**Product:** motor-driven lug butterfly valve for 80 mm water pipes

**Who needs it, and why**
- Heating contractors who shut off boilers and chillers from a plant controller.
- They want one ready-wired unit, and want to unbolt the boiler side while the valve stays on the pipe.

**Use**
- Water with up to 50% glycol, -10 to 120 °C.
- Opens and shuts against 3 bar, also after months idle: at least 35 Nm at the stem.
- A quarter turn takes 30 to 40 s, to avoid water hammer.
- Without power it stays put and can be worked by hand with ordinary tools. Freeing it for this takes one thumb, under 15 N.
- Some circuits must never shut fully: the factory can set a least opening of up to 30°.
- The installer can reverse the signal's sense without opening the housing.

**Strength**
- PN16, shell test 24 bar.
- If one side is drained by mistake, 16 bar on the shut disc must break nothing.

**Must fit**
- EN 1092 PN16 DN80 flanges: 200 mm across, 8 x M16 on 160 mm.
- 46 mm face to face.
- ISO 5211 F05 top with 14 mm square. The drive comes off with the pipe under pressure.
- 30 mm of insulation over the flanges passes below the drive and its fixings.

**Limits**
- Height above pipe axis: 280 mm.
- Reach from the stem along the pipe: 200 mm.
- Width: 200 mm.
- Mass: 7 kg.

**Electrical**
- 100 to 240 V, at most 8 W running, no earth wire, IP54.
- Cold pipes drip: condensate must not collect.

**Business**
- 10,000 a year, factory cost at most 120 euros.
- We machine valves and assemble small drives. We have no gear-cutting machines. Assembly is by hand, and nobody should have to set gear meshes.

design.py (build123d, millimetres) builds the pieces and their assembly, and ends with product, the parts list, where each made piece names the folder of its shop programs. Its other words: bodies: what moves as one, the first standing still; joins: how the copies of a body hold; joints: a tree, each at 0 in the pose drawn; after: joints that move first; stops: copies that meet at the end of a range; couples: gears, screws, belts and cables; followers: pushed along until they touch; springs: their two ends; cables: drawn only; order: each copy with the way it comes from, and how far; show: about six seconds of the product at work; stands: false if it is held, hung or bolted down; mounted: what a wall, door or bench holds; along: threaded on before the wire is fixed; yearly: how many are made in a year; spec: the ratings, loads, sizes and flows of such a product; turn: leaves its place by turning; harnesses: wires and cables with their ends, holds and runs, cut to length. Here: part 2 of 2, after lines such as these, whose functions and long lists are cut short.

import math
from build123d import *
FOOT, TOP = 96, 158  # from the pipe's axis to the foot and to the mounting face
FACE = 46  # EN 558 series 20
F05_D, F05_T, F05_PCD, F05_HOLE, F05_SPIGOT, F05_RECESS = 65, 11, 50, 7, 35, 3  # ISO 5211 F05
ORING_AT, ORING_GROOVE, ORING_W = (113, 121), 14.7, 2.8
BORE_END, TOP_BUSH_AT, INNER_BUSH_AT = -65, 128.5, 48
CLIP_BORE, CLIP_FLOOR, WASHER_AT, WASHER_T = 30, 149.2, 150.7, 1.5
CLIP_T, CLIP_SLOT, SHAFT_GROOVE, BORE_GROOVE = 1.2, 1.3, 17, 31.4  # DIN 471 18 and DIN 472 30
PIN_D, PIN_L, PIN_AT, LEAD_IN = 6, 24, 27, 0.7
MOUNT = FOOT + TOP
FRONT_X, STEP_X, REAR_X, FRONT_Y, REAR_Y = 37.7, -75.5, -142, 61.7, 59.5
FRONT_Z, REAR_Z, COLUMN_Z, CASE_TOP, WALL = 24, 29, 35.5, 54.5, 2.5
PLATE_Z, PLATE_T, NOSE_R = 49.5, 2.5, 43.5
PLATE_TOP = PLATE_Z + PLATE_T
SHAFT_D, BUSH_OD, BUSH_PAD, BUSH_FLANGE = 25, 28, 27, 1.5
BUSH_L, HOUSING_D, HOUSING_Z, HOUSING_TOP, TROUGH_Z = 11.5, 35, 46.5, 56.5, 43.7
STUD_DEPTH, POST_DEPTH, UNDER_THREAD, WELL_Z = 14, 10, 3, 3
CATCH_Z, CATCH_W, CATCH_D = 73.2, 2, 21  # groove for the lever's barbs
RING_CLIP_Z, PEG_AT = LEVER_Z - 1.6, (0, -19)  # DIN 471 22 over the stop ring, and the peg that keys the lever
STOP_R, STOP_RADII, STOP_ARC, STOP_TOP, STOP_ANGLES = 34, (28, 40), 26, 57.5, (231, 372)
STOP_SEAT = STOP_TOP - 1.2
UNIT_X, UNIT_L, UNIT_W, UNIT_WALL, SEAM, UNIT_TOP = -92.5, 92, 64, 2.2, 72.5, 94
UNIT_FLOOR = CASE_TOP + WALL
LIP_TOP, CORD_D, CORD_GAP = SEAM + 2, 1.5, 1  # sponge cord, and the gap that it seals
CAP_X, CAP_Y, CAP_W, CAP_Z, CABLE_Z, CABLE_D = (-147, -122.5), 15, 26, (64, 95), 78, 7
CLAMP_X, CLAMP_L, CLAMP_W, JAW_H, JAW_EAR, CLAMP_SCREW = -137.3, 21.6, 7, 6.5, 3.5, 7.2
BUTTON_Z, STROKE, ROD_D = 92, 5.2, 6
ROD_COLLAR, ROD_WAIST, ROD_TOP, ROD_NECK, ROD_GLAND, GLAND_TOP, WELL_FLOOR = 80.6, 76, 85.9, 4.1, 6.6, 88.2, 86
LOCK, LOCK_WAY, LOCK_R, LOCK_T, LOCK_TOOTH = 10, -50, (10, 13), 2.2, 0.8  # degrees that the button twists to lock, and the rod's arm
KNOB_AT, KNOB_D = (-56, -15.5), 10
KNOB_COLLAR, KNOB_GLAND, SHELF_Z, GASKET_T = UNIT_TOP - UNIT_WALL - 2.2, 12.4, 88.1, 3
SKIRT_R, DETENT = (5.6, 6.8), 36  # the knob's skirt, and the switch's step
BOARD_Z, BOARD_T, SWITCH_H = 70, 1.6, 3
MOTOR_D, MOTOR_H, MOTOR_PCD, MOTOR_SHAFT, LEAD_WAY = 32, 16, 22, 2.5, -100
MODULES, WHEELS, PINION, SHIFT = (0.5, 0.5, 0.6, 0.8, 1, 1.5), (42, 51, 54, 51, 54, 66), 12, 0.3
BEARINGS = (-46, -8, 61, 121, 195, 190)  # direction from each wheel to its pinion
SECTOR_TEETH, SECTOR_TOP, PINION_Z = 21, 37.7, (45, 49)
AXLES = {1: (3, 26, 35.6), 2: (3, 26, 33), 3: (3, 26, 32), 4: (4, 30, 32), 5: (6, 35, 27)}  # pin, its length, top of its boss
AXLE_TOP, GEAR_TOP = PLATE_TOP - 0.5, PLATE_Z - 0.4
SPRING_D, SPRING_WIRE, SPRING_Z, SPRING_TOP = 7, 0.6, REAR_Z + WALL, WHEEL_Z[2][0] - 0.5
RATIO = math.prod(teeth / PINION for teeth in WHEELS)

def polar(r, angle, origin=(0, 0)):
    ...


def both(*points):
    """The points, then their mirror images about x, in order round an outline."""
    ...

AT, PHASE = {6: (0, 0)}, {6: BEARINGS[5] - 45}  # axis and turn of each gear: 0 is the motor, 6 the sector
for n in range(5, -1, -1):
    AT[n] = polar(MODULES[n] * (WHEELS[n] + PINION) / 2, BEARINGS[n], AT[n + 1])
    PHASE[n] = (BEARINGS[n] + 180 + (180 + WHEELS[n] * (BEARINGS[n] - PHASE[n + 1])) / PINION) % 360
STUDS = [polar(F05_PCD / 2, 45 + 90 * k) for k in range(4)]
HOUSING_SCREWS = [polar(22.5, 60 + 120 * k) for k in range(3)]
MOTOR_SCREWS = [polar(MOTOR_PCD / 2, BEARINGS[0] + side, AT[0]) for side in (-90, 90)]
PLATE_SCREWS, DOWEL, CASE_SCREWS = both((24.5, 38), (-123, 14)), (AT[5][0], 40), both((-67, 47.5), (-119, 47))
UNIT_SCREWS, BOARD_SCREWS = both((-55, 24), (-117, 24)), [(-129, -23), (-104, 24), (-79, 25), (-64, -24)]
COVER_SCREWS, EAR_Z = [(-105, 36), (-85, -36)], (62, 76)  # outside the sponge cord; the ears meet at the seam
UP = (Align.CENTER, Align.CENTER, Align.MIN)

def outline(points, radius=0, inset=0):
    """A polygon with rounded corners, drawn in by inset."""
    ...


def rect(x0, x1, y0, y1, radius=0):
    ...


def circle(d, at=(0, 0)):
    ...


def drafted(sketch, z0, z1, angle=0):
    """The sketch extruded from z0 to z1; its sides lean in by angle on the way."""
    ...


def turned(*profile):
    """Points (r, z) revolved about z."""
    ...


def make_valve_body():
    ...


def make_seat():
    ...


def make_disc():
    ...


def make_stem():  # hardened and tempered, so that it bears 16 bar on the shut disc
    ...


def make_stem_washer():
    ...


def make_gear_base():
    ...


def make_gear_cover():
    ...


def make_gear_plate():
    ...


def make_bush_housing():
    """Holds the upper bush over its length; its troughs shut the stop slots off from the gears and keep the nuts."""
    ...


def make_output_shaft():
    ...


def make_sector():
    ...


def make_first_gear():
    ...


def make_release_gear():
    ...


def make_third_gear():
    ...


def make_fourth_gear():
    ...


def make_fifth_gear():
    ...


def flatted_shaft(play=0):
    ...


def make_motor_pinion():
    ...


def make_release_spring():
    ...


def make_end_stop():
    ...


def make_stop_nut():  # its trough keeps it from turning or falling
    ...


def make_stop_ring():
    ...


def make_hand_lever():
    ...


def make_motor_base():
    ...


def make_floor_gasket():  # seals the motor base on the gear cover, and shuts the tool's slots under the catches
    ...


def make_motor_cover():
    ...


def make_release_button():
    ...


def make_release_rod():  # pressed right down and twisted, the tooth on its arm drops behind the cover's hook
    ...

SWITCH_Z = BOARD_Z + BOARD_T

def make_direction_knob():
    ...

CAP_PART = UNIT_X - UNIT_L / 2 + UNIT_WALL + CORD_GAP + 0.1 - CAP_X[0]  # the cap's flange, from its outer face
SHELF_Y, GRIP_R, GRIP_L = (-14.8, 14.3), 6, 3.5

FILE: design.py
def make_cable_cap():
    """Drawn with the cable's axis along z, the outer face at z = 0 and y up."""
    length, low, high, shelf, half = CAP_X[1] - CAP_X[0], CAP_Z[0] - CABLE_Z, CAP_Z[1] - CABLE_Z, SHELF_Z - CABLE_Z, CAP_W / 2
    with BuildPart() as cap:
        plan = rect(-half, half, low, high, 2.5)
        add(drafted(plan, CAP_PART, 0, 0.6))
        fillet(cap.edges().group_by(Axis.Z)[0], 2)
        add(drafted(plan - [rect(-CAP_W, CAP_W, *gap) for gap in ((shelf - 1, high - 3), (low - 1, shelf - 5))], CAP_PART, length, 0.6))
        add(drafted(rect(-half - 1.3, half + 1.3, low - 3.5, shelf - 1, 1), CAP_PART, CAP_PART + 1.5, 1))  # flange
        add(drafted(rect(SHELF_Y[0] - 2.5, SHELF_Y[1], shelf - 2, shelf), CAP_PART, length + 2, 0.5))  # shelf for the gasket and the cover's stop
        add([drafted(rect(1.8 - half, half - 1.8, y0, y1, 1), z, 2, 0.6) for y0, y1, z in ((low + 1.8, shelf - 1.9, length), (shelf + 0.3, high - 3.3, CAP_PART))], mode=Mode.SUBTRACT)
        add(drafted(circle(2 * GRIP_R + 3), 2, GRIP_L, 1))  # seals the bend relief on the cable
        ribs = [(rect(4.3, 5.7, JAW_H + 0.2, shelf - 1), CAP_PART), (rect(4.3, 5.7, low + 1, -JAW_H - 0.2), CAP_PART), (rect(8.7, half - 1, -1.2, 1.2), CLAMP_X - CLAMP_W / 2 - CAP_X[0])]
        add([drafted(side, 2, z, 0.5) for rib, z in ribs for side in (rib, rib.mirror(Plane.YZ))])  # take the clamp's twist and pull
        Hole(GRIP_R)
    return cap.part


def make_clamp_jaw():  # two are screwed shut on the cable's jacket, which swells into their two grooves
    bore = CABLE_D / 2 - 0.3
    groove = [(0, CLAMP_W), (bore, CLAMP_W), (bore, 2.8), (bore + 0.5, 2.2), (bore + 0.5, 1.4), (bore, 0.8)]
    with BuildPart() as jaw:
        add(drafted(rect(-CLAMP_W / 2, CLAMP_W / 2, -CLAMP_L / 2, CLAMP_L / 2, 1), 0, JAW_H, 0.6))
        add(drafted(rect(-CLAMP_W, CLAMP_W, CLAMP_SCREW - 3.1, CLAMP_L), JAW_H, JAW_EAR, 2), mode=Mode.SUBTRACT)
        add(Rot(0, 90, 0) * turned(*both(*groove)), mode=Mode.SUBTRACT)
        add([drafted(circle(3.2, (0, CLAMP_SCREW)), JAW_EAR, 0, 0.5), drafted(circle(2.4, (0, -CLAMP_SCREW)), JAW_H, 0, 0.5)], mode=Mode.SUBTRACT)
    return jaw.part


def make_cap_gasket():  # seals the joint between cap and cover
    with BuildPart() as gasket:
        with BuildSketch():
            add(rect(CAP_X[0] + CAP_PART, CAP_X[1] + 2, CAP_Y + SHELF_Y[0], CAP_Y + SHELF_Y[1], 0.5))
        extrude(amount=GASKET_T)
    return gasket.part


def make_bend_relief():
    """Drawn with the cap's outer face at z = 0 and the cable leaving toward -z."""
    bore, neck, length = CABLE_D / 2 - 0.25, GRIP_R + 0.25, 33.5
    with BuildPart() as relief:
        with BuildSketch(Plane.XZ):
            with BuildLine():
                Polyline((7, -5), (5.6, 0.6 - length), (5, -length), (bore + 0.4, -length), (bore + 0.3, -2), (bore, 0), (bore, GRIP_L + 2.5), (neck - 0.7, GRIP_L + 2.5), (neck + 1, GRIP_L + 1), (neck + 1, GRIP_L), (neck, GRIP_L), (neck, 0), (10.3, 0), (10.3, -0.6))
                RadiusArc((10.3, -0.6), (7, -5), 5.5)
            make_face()
            with Locations(*[(7, -19.5 - 3.3 * k) for k in range(4)]):
                Rectangle(4.6, 1, mode=Mode.SUBTRACT)
        revolve()
    return relief.part


BOARD_X, BOARD_Y = (-133.5, -51.5), 28.7
BOARD_EDGE = [(BOARD_X[0], -BOARD_Y), (-82, -BOARD_Y), (-82, -24), (-70, -24), (-70, -BOARD_Y), (BOARD_X[1], -BOARD_Y), (BOARD_X[1], BOARD_Y), (-121.5, BOARD_Y), (-121.5, 0), (BOARD_X[0], 0)]
BOARD_HOLES = [(ROD_D + 2.5, AT[2]), *[(3.2, at) for at in BOARD_SCREWS]]


def make_control_board():
    with BuildPart() as board:
        with BuildSketch():
            add(outline(BOARD_EDGE, 1))
            add([circle(d, at) for d, at in BOARD_HOLES], mode=Mode.SUBTRACT)
        extrude(amount=BOARD_T)
    return board.part


# ---- Bought parts
def make_bush(bore, outside, length, flange=0):
    with BuildPart() as bush:
        low = BUSH_FLANGE - length if flange else 0
        add(turned((0, low), (outside / 2 - 0.2, low), (outside / 2, low + 0.6), (outside / 2, low + length), (0, low + length)))
        if flange:
            Cylinder(flange / 2, BUSH_FLANGE, align=UP)
        Hole(bore / 2)
    return bush.part


def make_circlip(groove, back, lugs, gap):
    """Diameters of the edge in the groove, of the other edge, and over the lugs."""
    band = lambda *sizes: circle(max(sizes)) - circle(min(sizes))
    with BuildPart() as clip:
        with BuildSketch():
            add([band(groove, back), band(groove, lugs) & rect(-gap / 2 - 4, gap / 2 + 4, -groove, 0)])
            Rectangle(gap, groove, align=(Align.CENTER, Align.MAX), mode=Mode.SUBTRACT)
        extrude(amount=CLIP_T)
    return clip.part


def make_pin(d, length):
    return turned((0, 0), (d / 2 - 0.3, 0), (d / 2, 0.6), (d / 2, length - 0.6), (d / 2 - 0.3, length), (0, length))


def make_screw(d, length, head, height, socket=0):
    """A pan head with a cross recess, or a button head with a hexagon socket."""
    with BuildPart() as screw:
        Cylinder(head / 2, height, align=UP)
        fillet(screw.edges().sort_by(Axis.Z)[-1], height * (0.8 if socket else 0.55))
        add(turned((0, 0), (d / 2, 0), (d / 2, 0.5 - length), (d / 2 - 0.4, -length), (0, -length)))
        with BuildSketch(Plane.XY.offset(height)):
            if socket:
                RegularPolygon(socket / 2, 6, major_radius=False)
            else:
                Rectangle(d, d / 4.5)
                Rectangle(d / 4.5, d)
        extrude(amount=-0.6 * height, mode=Mode.SUBTRACT)
    return screw.part


def make_washer(bore, outside, thickness):
    return drafted(circle(outside) - circle(bore), 0, thickness)


def make_nut(d, flats, height):
    with BuildPart() as nut:
        with BuildSketch():
            RegularPolygon(flats / 2, 6, major_radius=False)
        extrude(amount=height)
        Hole(d / 2)
    return nut.part


def make_cord(*corners, radius):
    with BuildPart() as cord:
        with BuildLine() as path:
            FilletPolyline(*corners, radius=radius)
        with BuildSketch(Plane(path.line @ 0, z_dir=path.line % 0)):
            Circle(CORD_D / 2)
        sweep()
    return cord.part


def make_seam_cord():
    """Lies on the base's lip, from one side of the cable cap round to the other."""
    x, y = UNIT_L / 2 - 1.75, UNIT_W / 2 - 1.75
    return make_cord((-x, CAP_Y + CAP_W / 2), *both((-x, y), (x, y)), (-x, CAP_Y - CAP_W / 2), radius=1.45)


def make_cap_cord():
    """Lies between the cap's flange and the rear wall."""
    x, low, high = (CAP_W + CORD_D) / 2, CAP_Z[0] - CABLE_Z - CORD_D / 2, SHELF_Z + 2 - CABLE_Z
    return make_cord((-x, high), (-x, low), (x, low), (x, high), radius=1)


def make_motor():
    with BuildPart() as motor:
        Cylinder(MOTOR_D / 2, MOTOR_H, align=UP)
        add(drafted(circle(8), -1.5, 0))
        add([drafted(circle(3, (0, side * MOTOR_PCD / 2)), 0, 3.5) for side in (1, -1)] + [drafted(circle(MOTOR_SHAFT + 0.04), -1.5, 12)], mode=Mode.SUBTRACT)
    return motor.part


def make_motor_shaft():
    with BuildPart() as shaft:
        add([drafted(flatted_shaft(), *PINION_Z), drafted(circle(MOTOR_SHAFT), PINION_Z[1], PLATE_TOP + 12)])
    return shaft.part


def make_switch():
    with BuildPart() as switch:
        Box(7.2, 7.2, SWITCH_H, align=UP)
        add(drafted(circle(4.1), 1, SWITCH_H), mode=Mode.SUBTRACT)
    return switch.part


def make_switch_rotor():
    with BuildPart() as rotor:
        add(drafted(circle(4), 1, SWITCH_H))
        add(drafted(rect(-1.2, 1.2, -0.5, 0.5), SWITCH_H - 1.4, SWITCH_H), mode=Mode.SUBTRACT)
    return rotor.part


def on_valve(z, turn=0):
    return Location((0, 0, FOOT + z), (0, 0, turn))


def on_drive(at=(0, 0), z=0, turn=0, down=False):
    return Location((*at, MOUNT + z), (180 * down, 0, turn))


if __name__ == "__main__":
    across, cable = on_valve(0) * Plane.YZ.location, on_drive((CAP_X[0], CAP_Y), CABLE_Z) * Plane.YZ.location
    under_flange = -F05_T - 1.6
    inner_bush, shaft_bush, axle, stop = make_bush(16, 18, 15), make_bush(SHAFT_D, BUSH_OD, BUSH_L, 35), make_pin(3, 26), make_end_stop()
    jaws = [on_drive((CLAMP_X, CAP_Y), CABLE_Z, down=down) for down in (False, True)]
    assembly = Compound(children=[
        across * make_valve_body(),  # Valve body-1
        across * make_seat(),  # Seat-1
        across * make_disc(),  # Disc-1
        on_valve(0) * make_stem(),  # Stem-1
        on_valve(PIN_AT) * Rot(0, 90, 0) * Pos(0, 0, -PIN_L / 2) * make_pin(PIN_D, PIN_L),  # Disc pin-1
        *[on_valve(0) * Rot(a, 0, 0) * Pos(0, 0, -INNER_BUSH_AT - 15) * inner_bush for a in (180, 0)],  # Inner bush
        on_valve(TOP_BUSH_AT) * make_bush(18, 20, 20),  # Neck bush-1
        *[on_valve(z) * Torus(8.2, 1) for z in ORING_AT],  # Stem O-ring
        on_valve(WASHER_AT - CLIP_T - 0.05) * make_circlip(SHAFT_GROOVE, 21.8, 24.8, 3.6),  # Stem circlip-1
        on_valve(WASHER_AT) * make_stem_washer(),  # Stem washer-1
        on_valve(WASHER_AT + WASHER_T + 0.05) * make_circlip(BORE_GROOVE, 25.4, 21.8, 5.4),  # Bore circlip-1
        on_drive() * make_gear_base(),  # Gear base-1
        *[on_drive(at, 11) * drafted(circle(6), 0, -30) for at in STUDS],  # Stud
        *[on_drive(at, under_flange) * make_washer(6.4, 12, 1.6) for at in STUDS],  # Washer
        *[on_drive(at, under_flange, down=True) * make_nut(6, 10, 5.2) for at in STUDS],  # Nut
        on_drive(z=BUSH_PAD) * shaft_bush,  # Shaft bush-1
        on_drive(z=HOUSING_Z, down=True) * shaft_bush,  # Shaft bush-2
        on_drive() * make_bush_housing(),  # Bush housing-1
        *[on_drive(at, HOUSING_Z, down=True) * make_screw(3, 6, 5.6, 2.4) for at in HOUSING_SCREWS],  # Housing screw
        on_drive() * make_output_shaft(),  # Output shaft-1
        on_drive() * make_sector(),  # Sector-1
        *[on_drive(AT[n], AXLE_TOP - AXLES[n][1]) * axle for n in (1, 2, 3)],  # Small axle
        on_drive(AT[4], AXLE_TOP - AXLES[4][1]) * make_pin(*AXLES[4][:2]),  # Middle axle-1
        on_drive(AT[5], AXLE_TOP - AXLES[5][1]) * make_pin(*AXLES[5][:2]),  # Large axle-1
        on_drive(DOWEL, AXLE_TOP - 10) * make_pin(4, 10),  # Dowel-1
        on_drive(AT[1], turn=PHASE[1]) * make_first_gear(),  # First gear-1
        on_drive(AT[2], turn=PHASE[2]) * make_release_gear(),  # Release gear-1
        on_drive(AT[3], turn=PHASE[3]) * make_third_gear(),  # Third gear-1
        on_drive(AT[4], turn=PHASE[4]) * make_fourth_gear(),  # Fourth gear-1
        on_drive(AT[5], turn=PHASE[5]) * make_fifth_gear(),  # Fifth gear-1
        on_drive(AT[2], SPRING_Z) * make_release_spring(),  # Release spring-1
        on_drive(AT[2], SPRING_TOP) * make_washer(3.2, 7, 0.5),  # Thrust washer-1
        on_drive(z=PLATE_Z) * make_gear_plate(),  # Gear plate-1
        *[on_drive(at, PLATE_TOP) * make_screw(4, 10, 7.6, 2.2, 2.5) for at in PLATE_SCREWS],  # Plate screw
        on_drive(AT[0], PLATE_TOP, BEARINGS[0]) * make_motor(),  # Motor-1
        on_drive(AT[0], turn=PHASE[0]) * make_motor_shaft(),  # Motor shaft-1
        on_drive(AT[0], turn=PHASE[0]) * make_motor_pinion(),  # Motor pinion-1
        *[on_drive(at, PLATE_Z, down=True) * make_washer(3.2, 7, 0.5) for at in MOTOR_SCREWS],  # Motor washer
        *[on_drive(at, PLATE_Z - 0.5, down=True) * make_screw(3, 6, 5.6, 2.4) for at in MOTOR_SCREWS],  # Motor screw
        *[on_drive(turn=a) * stop for a in STOP_ANGLES],  # End stop
        *[on_drive(polar(STOP_R, a), STOP_SEAT) * make_screw(4, 12, 8, 3.1) for a in STOP_ANGLES],  # Stop screw
        *[on_drive(z=PLATE_Z, turn=-a, down=True) * make_stop_nut() for a in STOP_ANGLES],  # Stop nut
        on_drive() * make_gear_cover(),  # Gear cover-1
        *[on_drive(at, REAR_Z if at[0] < STEP_X else FRONT_Z, down=True) * make_screw(3.5, 16, 6.6, 2.9) for at in CASE_SCREWS],  # Case screw
        on_drive() * make_stop_ring(),  # Stop ring-1
        on_drive(z=RING_CLIP_Z + 0.05, turn=45) * make_circlip(CATCH_D, 26.6, 29.4, 3.6),  # Shaft circlip-1
        on_drive() * make_hand_lever(),  # Hand lever-1
        on_drive(z=CASE_TOP) * make_floor_gasket(),  # Floor gasket-1
        on_drive() * make_motor_base(),  # Motor base-1
        *[on_drive(at, UNIT_FLOOR) * make_washer(2.7, 6, 0.5) for at in UNIT_SCREWS],  # Unit washer
        *[on_drive(at, UNIT_FLOOR + 0.5) * make_screw(2.5, 8, 5, 2.1) for at in UNIT_SCREWS],  # Unit screw
        on_drive(z=BOARD_Z) * make_control_board(),  # Control board-1
        *[on_drive(at, SWITCH_Z) * make_screw(2.9, 9.5, 5.5, 2.4) for at in BOARD_SCREWS],  # Board screw
        on_drive(KNOB_AT, SWITCH_Z) * make_switch(),  # Direction switch-1
        on_drive(KNOB_AT, SWITCH_Z) * make_switch_rotor(),  # Switch rotor-1
        on_drive(KNOB_AT) * make_direction_knob(),  # Direction knob-1
        on_drive(KNOB_AT, KNOB_COLLAR + 1.1) * Torus(KNOB_D / 2 + 0.75, 0.75),  # Knob O-ring-1
        on_drive(AT[2], turn=LOCK_WAY) * make_release_rod(),  # Release rod-1
        on_drive() * make_release_button(),  # Release button-1
        on_drive(AT[2], ROD_TOP + 1) * Torus(2.75, 0.75),  # Button O-ring-1
        cable * make_cable_cap(),  # Cable cap-1
        cable * make_bend_relief(),  # Bend relief-1
        *[jaw * make_clamp_jaw() for jaw in jaws],  # Clamp jaw
        *[jaw * Pos(0, CLAMP_SCREW, JAW_EAR) * make_screw(2.9, 9.5, 5.5, 2.4) for jaw in jaws],  # Clamp screw
        cable * Pos(0, 0, CAP_PART - CORD_GAP / 2) * make_cap_cord(),  # Cap seal-1
        on_drive(z=SHELF_Z) * make_cap_gasket(),  # Cap gasket-1
        on_drive() * make_motor_cover(),  # Motor cover-1
        *[on_drive(at, EAR_Z[1]) * make_screw(2.9, 9.5, 5.5, 2.4) for at in COVER_SCREWS],  # Cover screw
        on_drive((UNIT_X, 0), LIP_TOP + CORD_GAP / 2) * make_seam_cord(),  # Cover seal-1
    ])


def made(name, material, finish, **more):
    return {name: {"folder": name.lower().replace(" ", "_"), "material": material, "finish": finish, **more}}


def copies(name, count):
    return [f"{name}-{k + 1}" for k in range(count)]


def put(names, way=(0, 0, 1), travel=60):
    return {"put": [names] if isinstance(names, str) else names, "from": list(way), "travel": travel}


def point(at, z):
    return [*at, MOUNT + z]


def hinge(name, at, z, kind="hinge", **more):
    return {"name": name, "type": kind, "on": "frame", "moves": name, "at": point(at, z), "axis": [0, 0, 1], **more}


BELOW, UPSTREAM, DOWNSTREAM = (0, 0, -1), (-1, 0, 0), (1, 0, 0)
TRAIN = [("motor", "Motor pinion-1"), ("first", "First gear-1"), ("second.turn", "Release gear-1"), ("third", "Third gear-1"), ("fourth", "Fourth gear-1"), ("fifth", "Fifth gear-1"), ("valve", "Sector-1")]
LINED = {"material": "mild steel strip with sintered bronze and PTFE lining", "finish": "tin-plated steel"}
GROUND = {"material": "hardened steel, 60 HRC", "finish": "ground steel"}
CLIP = {"material": "stainless spring steel 1.4122", "finish": "stainless steel"}
CORD = {"material": "foam", "finish": "black rubber"}
MOTOR = {"bought": "flat brushless DC motor 32 x 16 with Hall sensors, 24 V 5 W, 3000 rpm, 12 mN m", "material": "steel", "finish": "zinc steel"}
SWITCH = {"bought": "rotary coded switch 7 x 7 SMD with detents, 5 V 0.1 A", "material": "PBT-GF30 V0", "finish": "black plastic"}
MAINS = [("N", "blue", 1), ("L", "brown", 2), ("Y", "white", 3)]  # core, colour and terminal; Y is live to open the valve
LEADS = [("U", "brown", 0.3), ("V", "orange", 0.3), ("W", "yellow", 0.3), ("GND", "black", 0.01), ("HALL_5V", "red", 0.01), ("HALL_A", "violet", 0), ("HALL_B", "blue", 0), ("HALL_C", "grey", 0)]
on_cable = lambda x: point((x, CAP_Y), CABLE_Z)

product = {
    "name": "Actuated lug butterfly valve DN80 PN16",
    "yearly": 10000,
    "pieces": {
        **made("Valve body", "ductile iron", "#1c1c1c paint"),
        **made("Seat", "rubber EPDM", "black rubber"),
        **made("Disc", "stainless steel 304", "stainless steel"),
        **made("Stem", "stainless steel 420", "stainless steel"),
        **made("Stem washer", "stainless steel 304", "stainless steel"),
        **made("Gear base", "aluminium A380", "#c4c4c4 paint", threads=[{"male": False, "d": 6, "pitch": 1, "from": [*at, 0], "to": [*at, STUD_DEPTH]} for at in STUDS]),
        **made("Gear cover", "PC-ABS V0", "#c8c8c8 plastic"),
        **made("Gear plate", "structural steel S355", "zinc steel"),
        **made("Bush housing", "aluminium A380", "aluminium"),
        **made("Output shaft", "steel C45", "zinc steel"),
        **made("Sector", "sintered steel", "steel"),
        **made("Fifth gear", "sintered steel", "steel"),
        **made("Fourth gear", "sintered steel", "steel"),
        **made("Third gear", "sintered steel", "steel"),
        **made("Release gear", "alloy steel 42CrMo4", "steel"),
        **made("First gear", "PA6", "white plastic"),
        **made("Motor pinion", "acetal (POM)", "white plastic"),
        **made("Release spring", "spring steel", "steel"),
        **made("End stop", "sintered steel", "zinc steel"),
        **made("Stop nut", "sintered steel", "zinc steel"),
        **made("Stop ring", "sintered steel", "zinc steel"),
        **made("Hand lever", "PA6-GF30", "#26272b plastic"),
        **made("Motor base", "PC-ABS V0", "#8e8e8e plastic"),
        **made("Motor cover", "PC-ABS V0", "#ff6e1e plastic"),
        **made("Release button", "acetal (POM)", "#2c2c2c plastic"),
        **made("Release rod", "acetal (POM)", "white plastic"),
        **made("Direction knob", "PA6-GF30 V0", "#2c2c2c plastic"),
        **made("Cable cap", "PA6 V0", "#262626 plastic"),
        **made("Cap gasket", "foam", "black rubber"),  # closed-cell EPDM with an adhesive back
        **made("Floor gasket", "foam", "black rubber"),
        **made("Clamp jaw", "PA6 V0", "#262626 plastic"),
        **made("Bend relief", "rubber EPDM", "black rubber"),
        **made("Control board", "FR4", "green"),
        "Inner bush": {"bought": "wrapped composite bush 16 x 18 x 15", **LINED, "grams": 6},
        "Neck bush": {"bought": "wrapped composite bush 18 x 20 x 20", **LINED, "grams": 9},
        "Shaft bush": {"bought": "flanged composite bush 25 x 28 x 11.5, flange 35", **LINED, "grams": 15},
        "Stem O-ring": {"bought": "ORING 14x2", "material": "rubber EPDM"},
        "Knob O-ring": {"bought": "ORING 10x1.5", "material": "rubber EPDM"},
        "Button O-ring": {"bought": "ORING 4x1.5", "material": "rubber EPDM"},  # 50 Shore A, with silicone grease
        "Cover seal": {"bought": "closed-cell EPDM sponge cord 1.5 mm, 270 long", **CORD},
        "Cap seal": {"bought": "closed-cell EPDM sponge cord 1.5 mm, 80 long", **CORD},
        "Disc pin": {"bought": "hardened dowel pin 6 m6 x 24, stainless steel C1, ISO 8734", "material": "stainless steel 420, hardened", "finish": "stainless steel"},
        "Shaft circlip": {"bought": "shaft circlip DIN 471 22 x 1.2, groove 21 x 1.3", **CLIP},
        "Stem circlip": {"bought": "shaft circlip DIN 471 18 x 1.2, groove 17 x 1.3", **CLIP},
        "Bore circlip": {"bought": "bore circlip DIN 472 30 x 1.2, groove 31.4 x 1.3", **CLIP},
        "Small axle": {"bought": "hardened dowel pin 3 m6 x 26, steel, ISO 8734", **GROUND},
        "Middle axle": {"bought": "hardened dowel pin 4 m6 x 30, steel, ISO 8734", **GROUND},
        "Large axle": {"bought": "hardened dowel pin 6 m6 x 35, steel, ISO 8734", **GROUND},
        "Dowel": {"bought": "hardened dowel pin 4 m6 x 10, steel, ISO 8734", **GROUND},
        # Studs, nuts and metric screws that clamp metal are set with thread lock that a spanner or driver can undo
        "Stud": {"bought": "ROD M6x30", "material": "steel, class 8.8"},
        "Washer": {"bought": "ISO7089 M6"},
        "Nut": {"bought": "ISO4032 M6"},
        "Plate screw": {"bought": "ISO7380 M4x10", "finish": "zinc steel"},
        "Motor screw": {"bought": "ISO7045 M3x6"},
        "Motor washer": {"bought": "ISO7089 M3"},
        "Thrust washer": {"bought": "ISO7089 M3"},
        "Housing screw": {"bought": "ISO7045 M3x6"},
        "Stop screw": {"bought": "ISO7045 M4x12"},
        "Case screw": {"bought": "TAPPING 3.5x16"},
        "Unit screw": {"bought": "ISO7045 M2.5x8"},  # dry, at 0.15 Nm: it clamps plastic
        "Unit washer": {"bought": "ISO7089 M2.5"},
        "Clamp screw": {"bought": "TAPPING 2.9x9.5"},
        "Board screw": {"bought": "TAPPING 2.9x9.5"},
        "Cover screw": {"bought": "TAPPING 2.9x9.5"},
        "Motor": {**MOTOR, "grams": 50, "threads": [{"male": False, "d": 3, "pitch": 0.5, "from": [0, y, 0], "to": [0, y, 3.5]} for y in (-MOTOR_PCD / 2, MOTOR_PCD / 2)]},
        "Motor shaft": MOTOR,
        "Direction switch": SWITCH,
        "Switch rotor": SWITCH,
    },
    "bodies": {
        "frame": ["Valve body-1"],
        "valve": ["Disc-1", "Stem-1", "Disc pin-1", *copies("Stem O-ring", 2), "Stem circlip-1", "Output shaft-1", "Sector-1", "Stop ring-1", "Shaft circlip-1", "Hand lever-1"],
        "motor": ["Motor shaft-1", "Motor pinion-1"],
        "first": ["First gear-1"], "second": ["Release gear-1", "Thrust washer-1"], "third": ["Third gear-1"], "fourth": ["Fourth gear-1"], "fifth": ["Fifth gear-1"],
        "button": ["Release button-1", "Release rod-1", "Button O-ring-1"],
        "direction": ["Direction knob-1", "Switch rotor-1"],
    },
    "joins": [
        *[[name, "Valve body-1", "press"] for name in (*copies("Inner bush", 2), "Neck bush-1")],
        ["Seat-1", "Valve body-1", "press"], ["Stem circlip-1", "Stem-1", "snap"], ["Bore circlip-1", "Valve body-1", "snap"],
        ["Disc pin-1", "Disc-1", "press"], ["Disc pin-1", "Stem-1", "press"],  # a punch drives it out, to change seat and O-rings
        *[[name, "Gear base-1", "press"] for name in ("Shaft bush-1", *copies("Small axle", 3), "Middle axle-1", "Large axle-1", "Dowel-1")],
        ["Shaft bush-2", "Bush housing-1", "press"], ["Shaft circlip-1", "Output shaft-1", "snap"], ["Motor pinion-1", "Motor shaft-1", "press"],
        ["Release button-1", "Release rod-1", "weld"],  # ultrasonic; the peg is drawn as it is after welding
        ["Bend relief-1", "Cable cap-1", "press"], ["Cap gasket-1", "Cable cap-1", "glue"], ["Cap seal-1", "Cable cap-1", "glue"],
        ["Cover seal-1", "Motor cover-1", "glue"], ["Floor gasket-1", "Motor base-1", "glue"],
        ["Hand lever-1", "Output shaft-1", "snap"],  # pulls off for a 16 mm spanner, which a tight disc needs
        ["Motor cover-1", "Motor base-1", "snap"], ["Direction switch-1", "Control board-1", "solder"],
    ],
    "joints": [
        hinge("motor", AT[0], PLATE_TOP, range=[0, 90 * RATIO]),
        hinge("first", AT[1], 45), hinge("third", AT[3], 45), hinge("fourth", AT[4], 40), hinge("fifth", AT[5], 40),
        hinge("second", AT[2], 45, "turn-slide", range={"slide": [-STROKE, 0]}),  # slid down, it leaves the third gear: that couple opens and the valve turns by hand
        hinge("valve", AT[6], 0, range=[0, 90]),
        # Pressed right down and twisted, the button stays down behind a 0.45 mm detent; the processor stops a motor that runs free.
        hinge("button", AT[2], ROD_COLLAR, "turn-slide", range={"slide": [-STROKE, 0], "turn": [-LOCK, 0]}, after={"button.slide": -STROKE}, holds_by=["Release rod-1", "Motor cover-1"]),
        hinge("direction", KNOB_AT, SWITCH_Z, range=[0, DETENT], holds_by=["Switch rotor-1", "Direction switch-1"]),  # normal at one stop, reversed at the other
    ],
    "stops": [
        {"joint": "valve", "at": 0, "between": ["Stop ring-1", "End stop-1"]},
        {"joint": "valve", "at": 90, "between": ["Stop ring-1", "End stop-2"]},
        {"joint": "button.slide", "at": -STROKE, "between": ["Release button-1", "Motor cover-1"]},
        {"joint": "button.slide", "at": 0, "between": ["Release rod-1", "Motor cover-1"]},
        *[{"joint": "direction", "at": a, "between": ["Direction knob-1", "Control board-1"]} for a in (0, DETENT)],
    ],
    "couples": [{"follows": b[0], "drive": a[0], "ratio": -PINION / count, "between": [b[1], a[1]]} for a, b, count in zip(TRAIN, TRAIN[1:], WHEELS)],
    "followers": [{"joint": "second.slide", "between": ["Release gear-1", "Release rod-1"], "toward": 1}],
    "springs": [{"copy": "Release spring-1", "from": ["frame", point(AT[2], SPRING_Z)], "to": ["second", point(AT[2], SPRING_TOP)]}],
    "order": [
        put("Valve body-1"),
        {"put": ["Inner bush-1"], "path": [[0, 0, -20], [-50, 0, 0]]},
        {"put": ["Inner bush-2"], "path": [[0, 0, 20], [-50, 0, 0]]},
        put("Seat-1", UPSTREAM), put("Disc-1", UPSTREAM),
        {"group": "stem", "steps": [put("Stem-1"), put(copies("Stem O-ring", 2), BELOW, 200)]},
        put("@stem", travel=240), put("Neck bush-1"), put("Stem circlip-1"), put("Stem washer-1"), put("Bore circlip-1"), put("Disc pin-1", UPSTREAM),
        {"group": "actuator", "steps": [
            put("Gear base-1"), put(["Shaft bush-1", *copies("Small axle", 3), "Middle axle-1", "Large axle-1", "Dowel-1"]),
            put("Output shaft-1"), put("Sector-1"), put(["Fourth gear-1", "Release spring-1"]), put("Fifth gear-1"), put("Thrust washer-1"), put("Release gear-1"), put("Third gear-1"), put("First gear-1"),
            {"group": "plate", "steps": [
                put("Bush housing-1"), put("Shaft bush-2", BELOW), put(copies("Stop nut", 2)), put("Gear plate-1"), put(copies("Housing screw", 3), BELOW),
                {"group": "motor", "steps": [put(["Motor-1", "Motor shaft-1"]), put("Motor pinion-1", BELOW)]},
                put("@motor"), *[put(copies(name, 2), BELOW) for name in ("Motor washer", "Motor screw")], put(copies("End stop", 2)), put(copies("Stop screw", 2))]},
            put("@plate"), put(copies("Plate screw", 4)), put("Gear cover-1"), put(copies("Case screw", 4), BELOW),
            {"group": "floor", "steps": [put("Motor base-1"), put("Floor gasket-1", BELOW)]},
            put("@floor"), put(copies("Unit washer", 4)), put(copies("Unit screw", 4)),
            {"group": "board", "steps": [put("Control board-1"), put(["Direction switch-1", "Switch rotor-1"])]},
            put("@board"), put(copies("Board screw", 4)),
            {"group": "inlet", "steps": [
                put("Cable cap-1"), put("Cap seal-1", UPSTREAM), put("Cap gasket-1", DOWNSTREAM), put("Bend relief-1", UPSTREAM),
                {"group": "clamp", "steps": [put("Clamp jaw-2"), put("Clamp jaw-1"), put("Clamp screw-1"), put("Clamp screw-2", BELOW)]},  # on the threaded cable, which then draws it into the cap
                put("@clamp", DOWNSTREAM)]},
            put("@inlet"), put("Direction knob-1"), put("Knob O-ring-1"),
            {"group": "lid", "steps": [
                put("Motor cover-1"), put("Cover seal-1", BELOW), put("Release rod-1", BELOW),
                {"group": "button", "steps": [put("Release button-1"), put("Button O-ring-1", BELOW)]}, put("@button")]},
            put("@lid"), put(copies("Cover screw", 2)), put("Stop ring-1"), put("Shaft circlip-1"), put("Hand lever-1"), put(copies("Stud", 4), BELOW)]},
        put("@actuator"),
        *[{"put": [f"{name}-{k + 1}"], "path": [[0, 0, -8 if name == "Washer" else -6.6], [3 * x, 3 * y, 0]]} for name in ("Washer", "Nut") for k, (x, y) in enumerate(STUDS)],
    ],
    "harnesses": [
        {"name": "Mains", "after": "Bend relief-1",  # class II, so no earth; the cable is 1 m long, and only its first stretch is drawn
         "ends": {"supply": {"by": "open", "at": on_cable(-210), "out": [1, 0, 0]}, "jacket": {"on": "Clamp jaw-2", "by": "strip", "at": on_cable(CLAMP_X + 5), "along": [1, 0, 0]}, "terminal": {"board": "Control board-1", "ref": "J1", "out": [0, 1, 0], "after": "@inlet"}},
         "holds": {"clamp": {"by": "Clamp jaw-1", "at": on_cable(CLAMP_X - 3), "along": [1, 0, 0], "after": "@clamp"}},
         "runs": [["supply", 69.7, "clamp", 8, "jacket"], ["jacket", 26, "terminal"]],
         "cables": [{"kind": "3x0.75 mains cable", "d": CABLE_D, "from": "supply", "to": "jacket", "cores": [[net, str(pin), str(pin), colour, 0.1] for net, colour, pin in MAINS]}],
         "wires": [[net, f"jacket.{pin}", f"terminal.{pin}", f"0.75 mm2 {colour}", 0.1] for net, colour, pin in MAINS]},
        {"name": "Motor leads", "after": "@board",
         "ends": {"motor": {"on": "Motor-1", "by": "lead", "at": point(polar(MOTOR_D / 2, LEAD_WAY, AT[0]), 62), "out": [*polar(1, LEAD_WAY), 0], "row": [*polar(1, LEAD_WAY + 90), 0], "pitch": 0.9}, "plug": {"board": "Control board-1", "ref": "J2"}},
         "runs": [["motor", 60, point((-75, -23), 63), point((-76, -27), BOARD_Z), point((-75, -25), 83), "plug"]],
         "wires": [[net, f"motor.{k + 1}", f"plug.{k + 1}", f"AWG28 {colour}", amps] for k, (net, colour, amps) in enumerate(LEADS)]},
    ],
    "spec": {
        "size": [228, 173, 350], "grams": 6050, "volts": 230, "watts": 6, "ip": 54,
        "mates": [["Valve body-1", "wafer valve 80"], ["Valve body-1", "PCD 160"], ["Valve body-1", "F05 valve top"], ["Output shaft-1", "F05 actuator", point(AT[6], 0), [0, 0, 1]]],
        "work": [{"drive": "motor", "by": "motor", "out": "valve", "travel": 90, "newtons": 40000, "rated": 12}],  # N mm, at the stem and at the motor
        "loads": [{"joint": "valve", "newton_metres": 40}, {"in": "Valve body-1", "bar": 16}],
        "flows": [{"of": "water", "bar": 16, "in": [2 - FACE / 2, 20, FOOT], "out": [FACE / 2 - 2, 20, FOOT], "open": {"motor": 90 * RATIO}, "shut": {"motor": 0}, "bore": 60}],
    },
    "show": [
        *[{"move": {"motor": to}, "seconds": 2.4, "steady": True} for to in (90 * RATIO, 0)],
        *[{"move": {joint: to}, "seconds": 0.2} for joint, to in (("button.slide", -STROKE), ("button.turn", -LOCK), ("button.turn", 0), ("button.slide", 0))],
    ],
    "stands": False,
    "mounted": ["Valve body-1"],
}
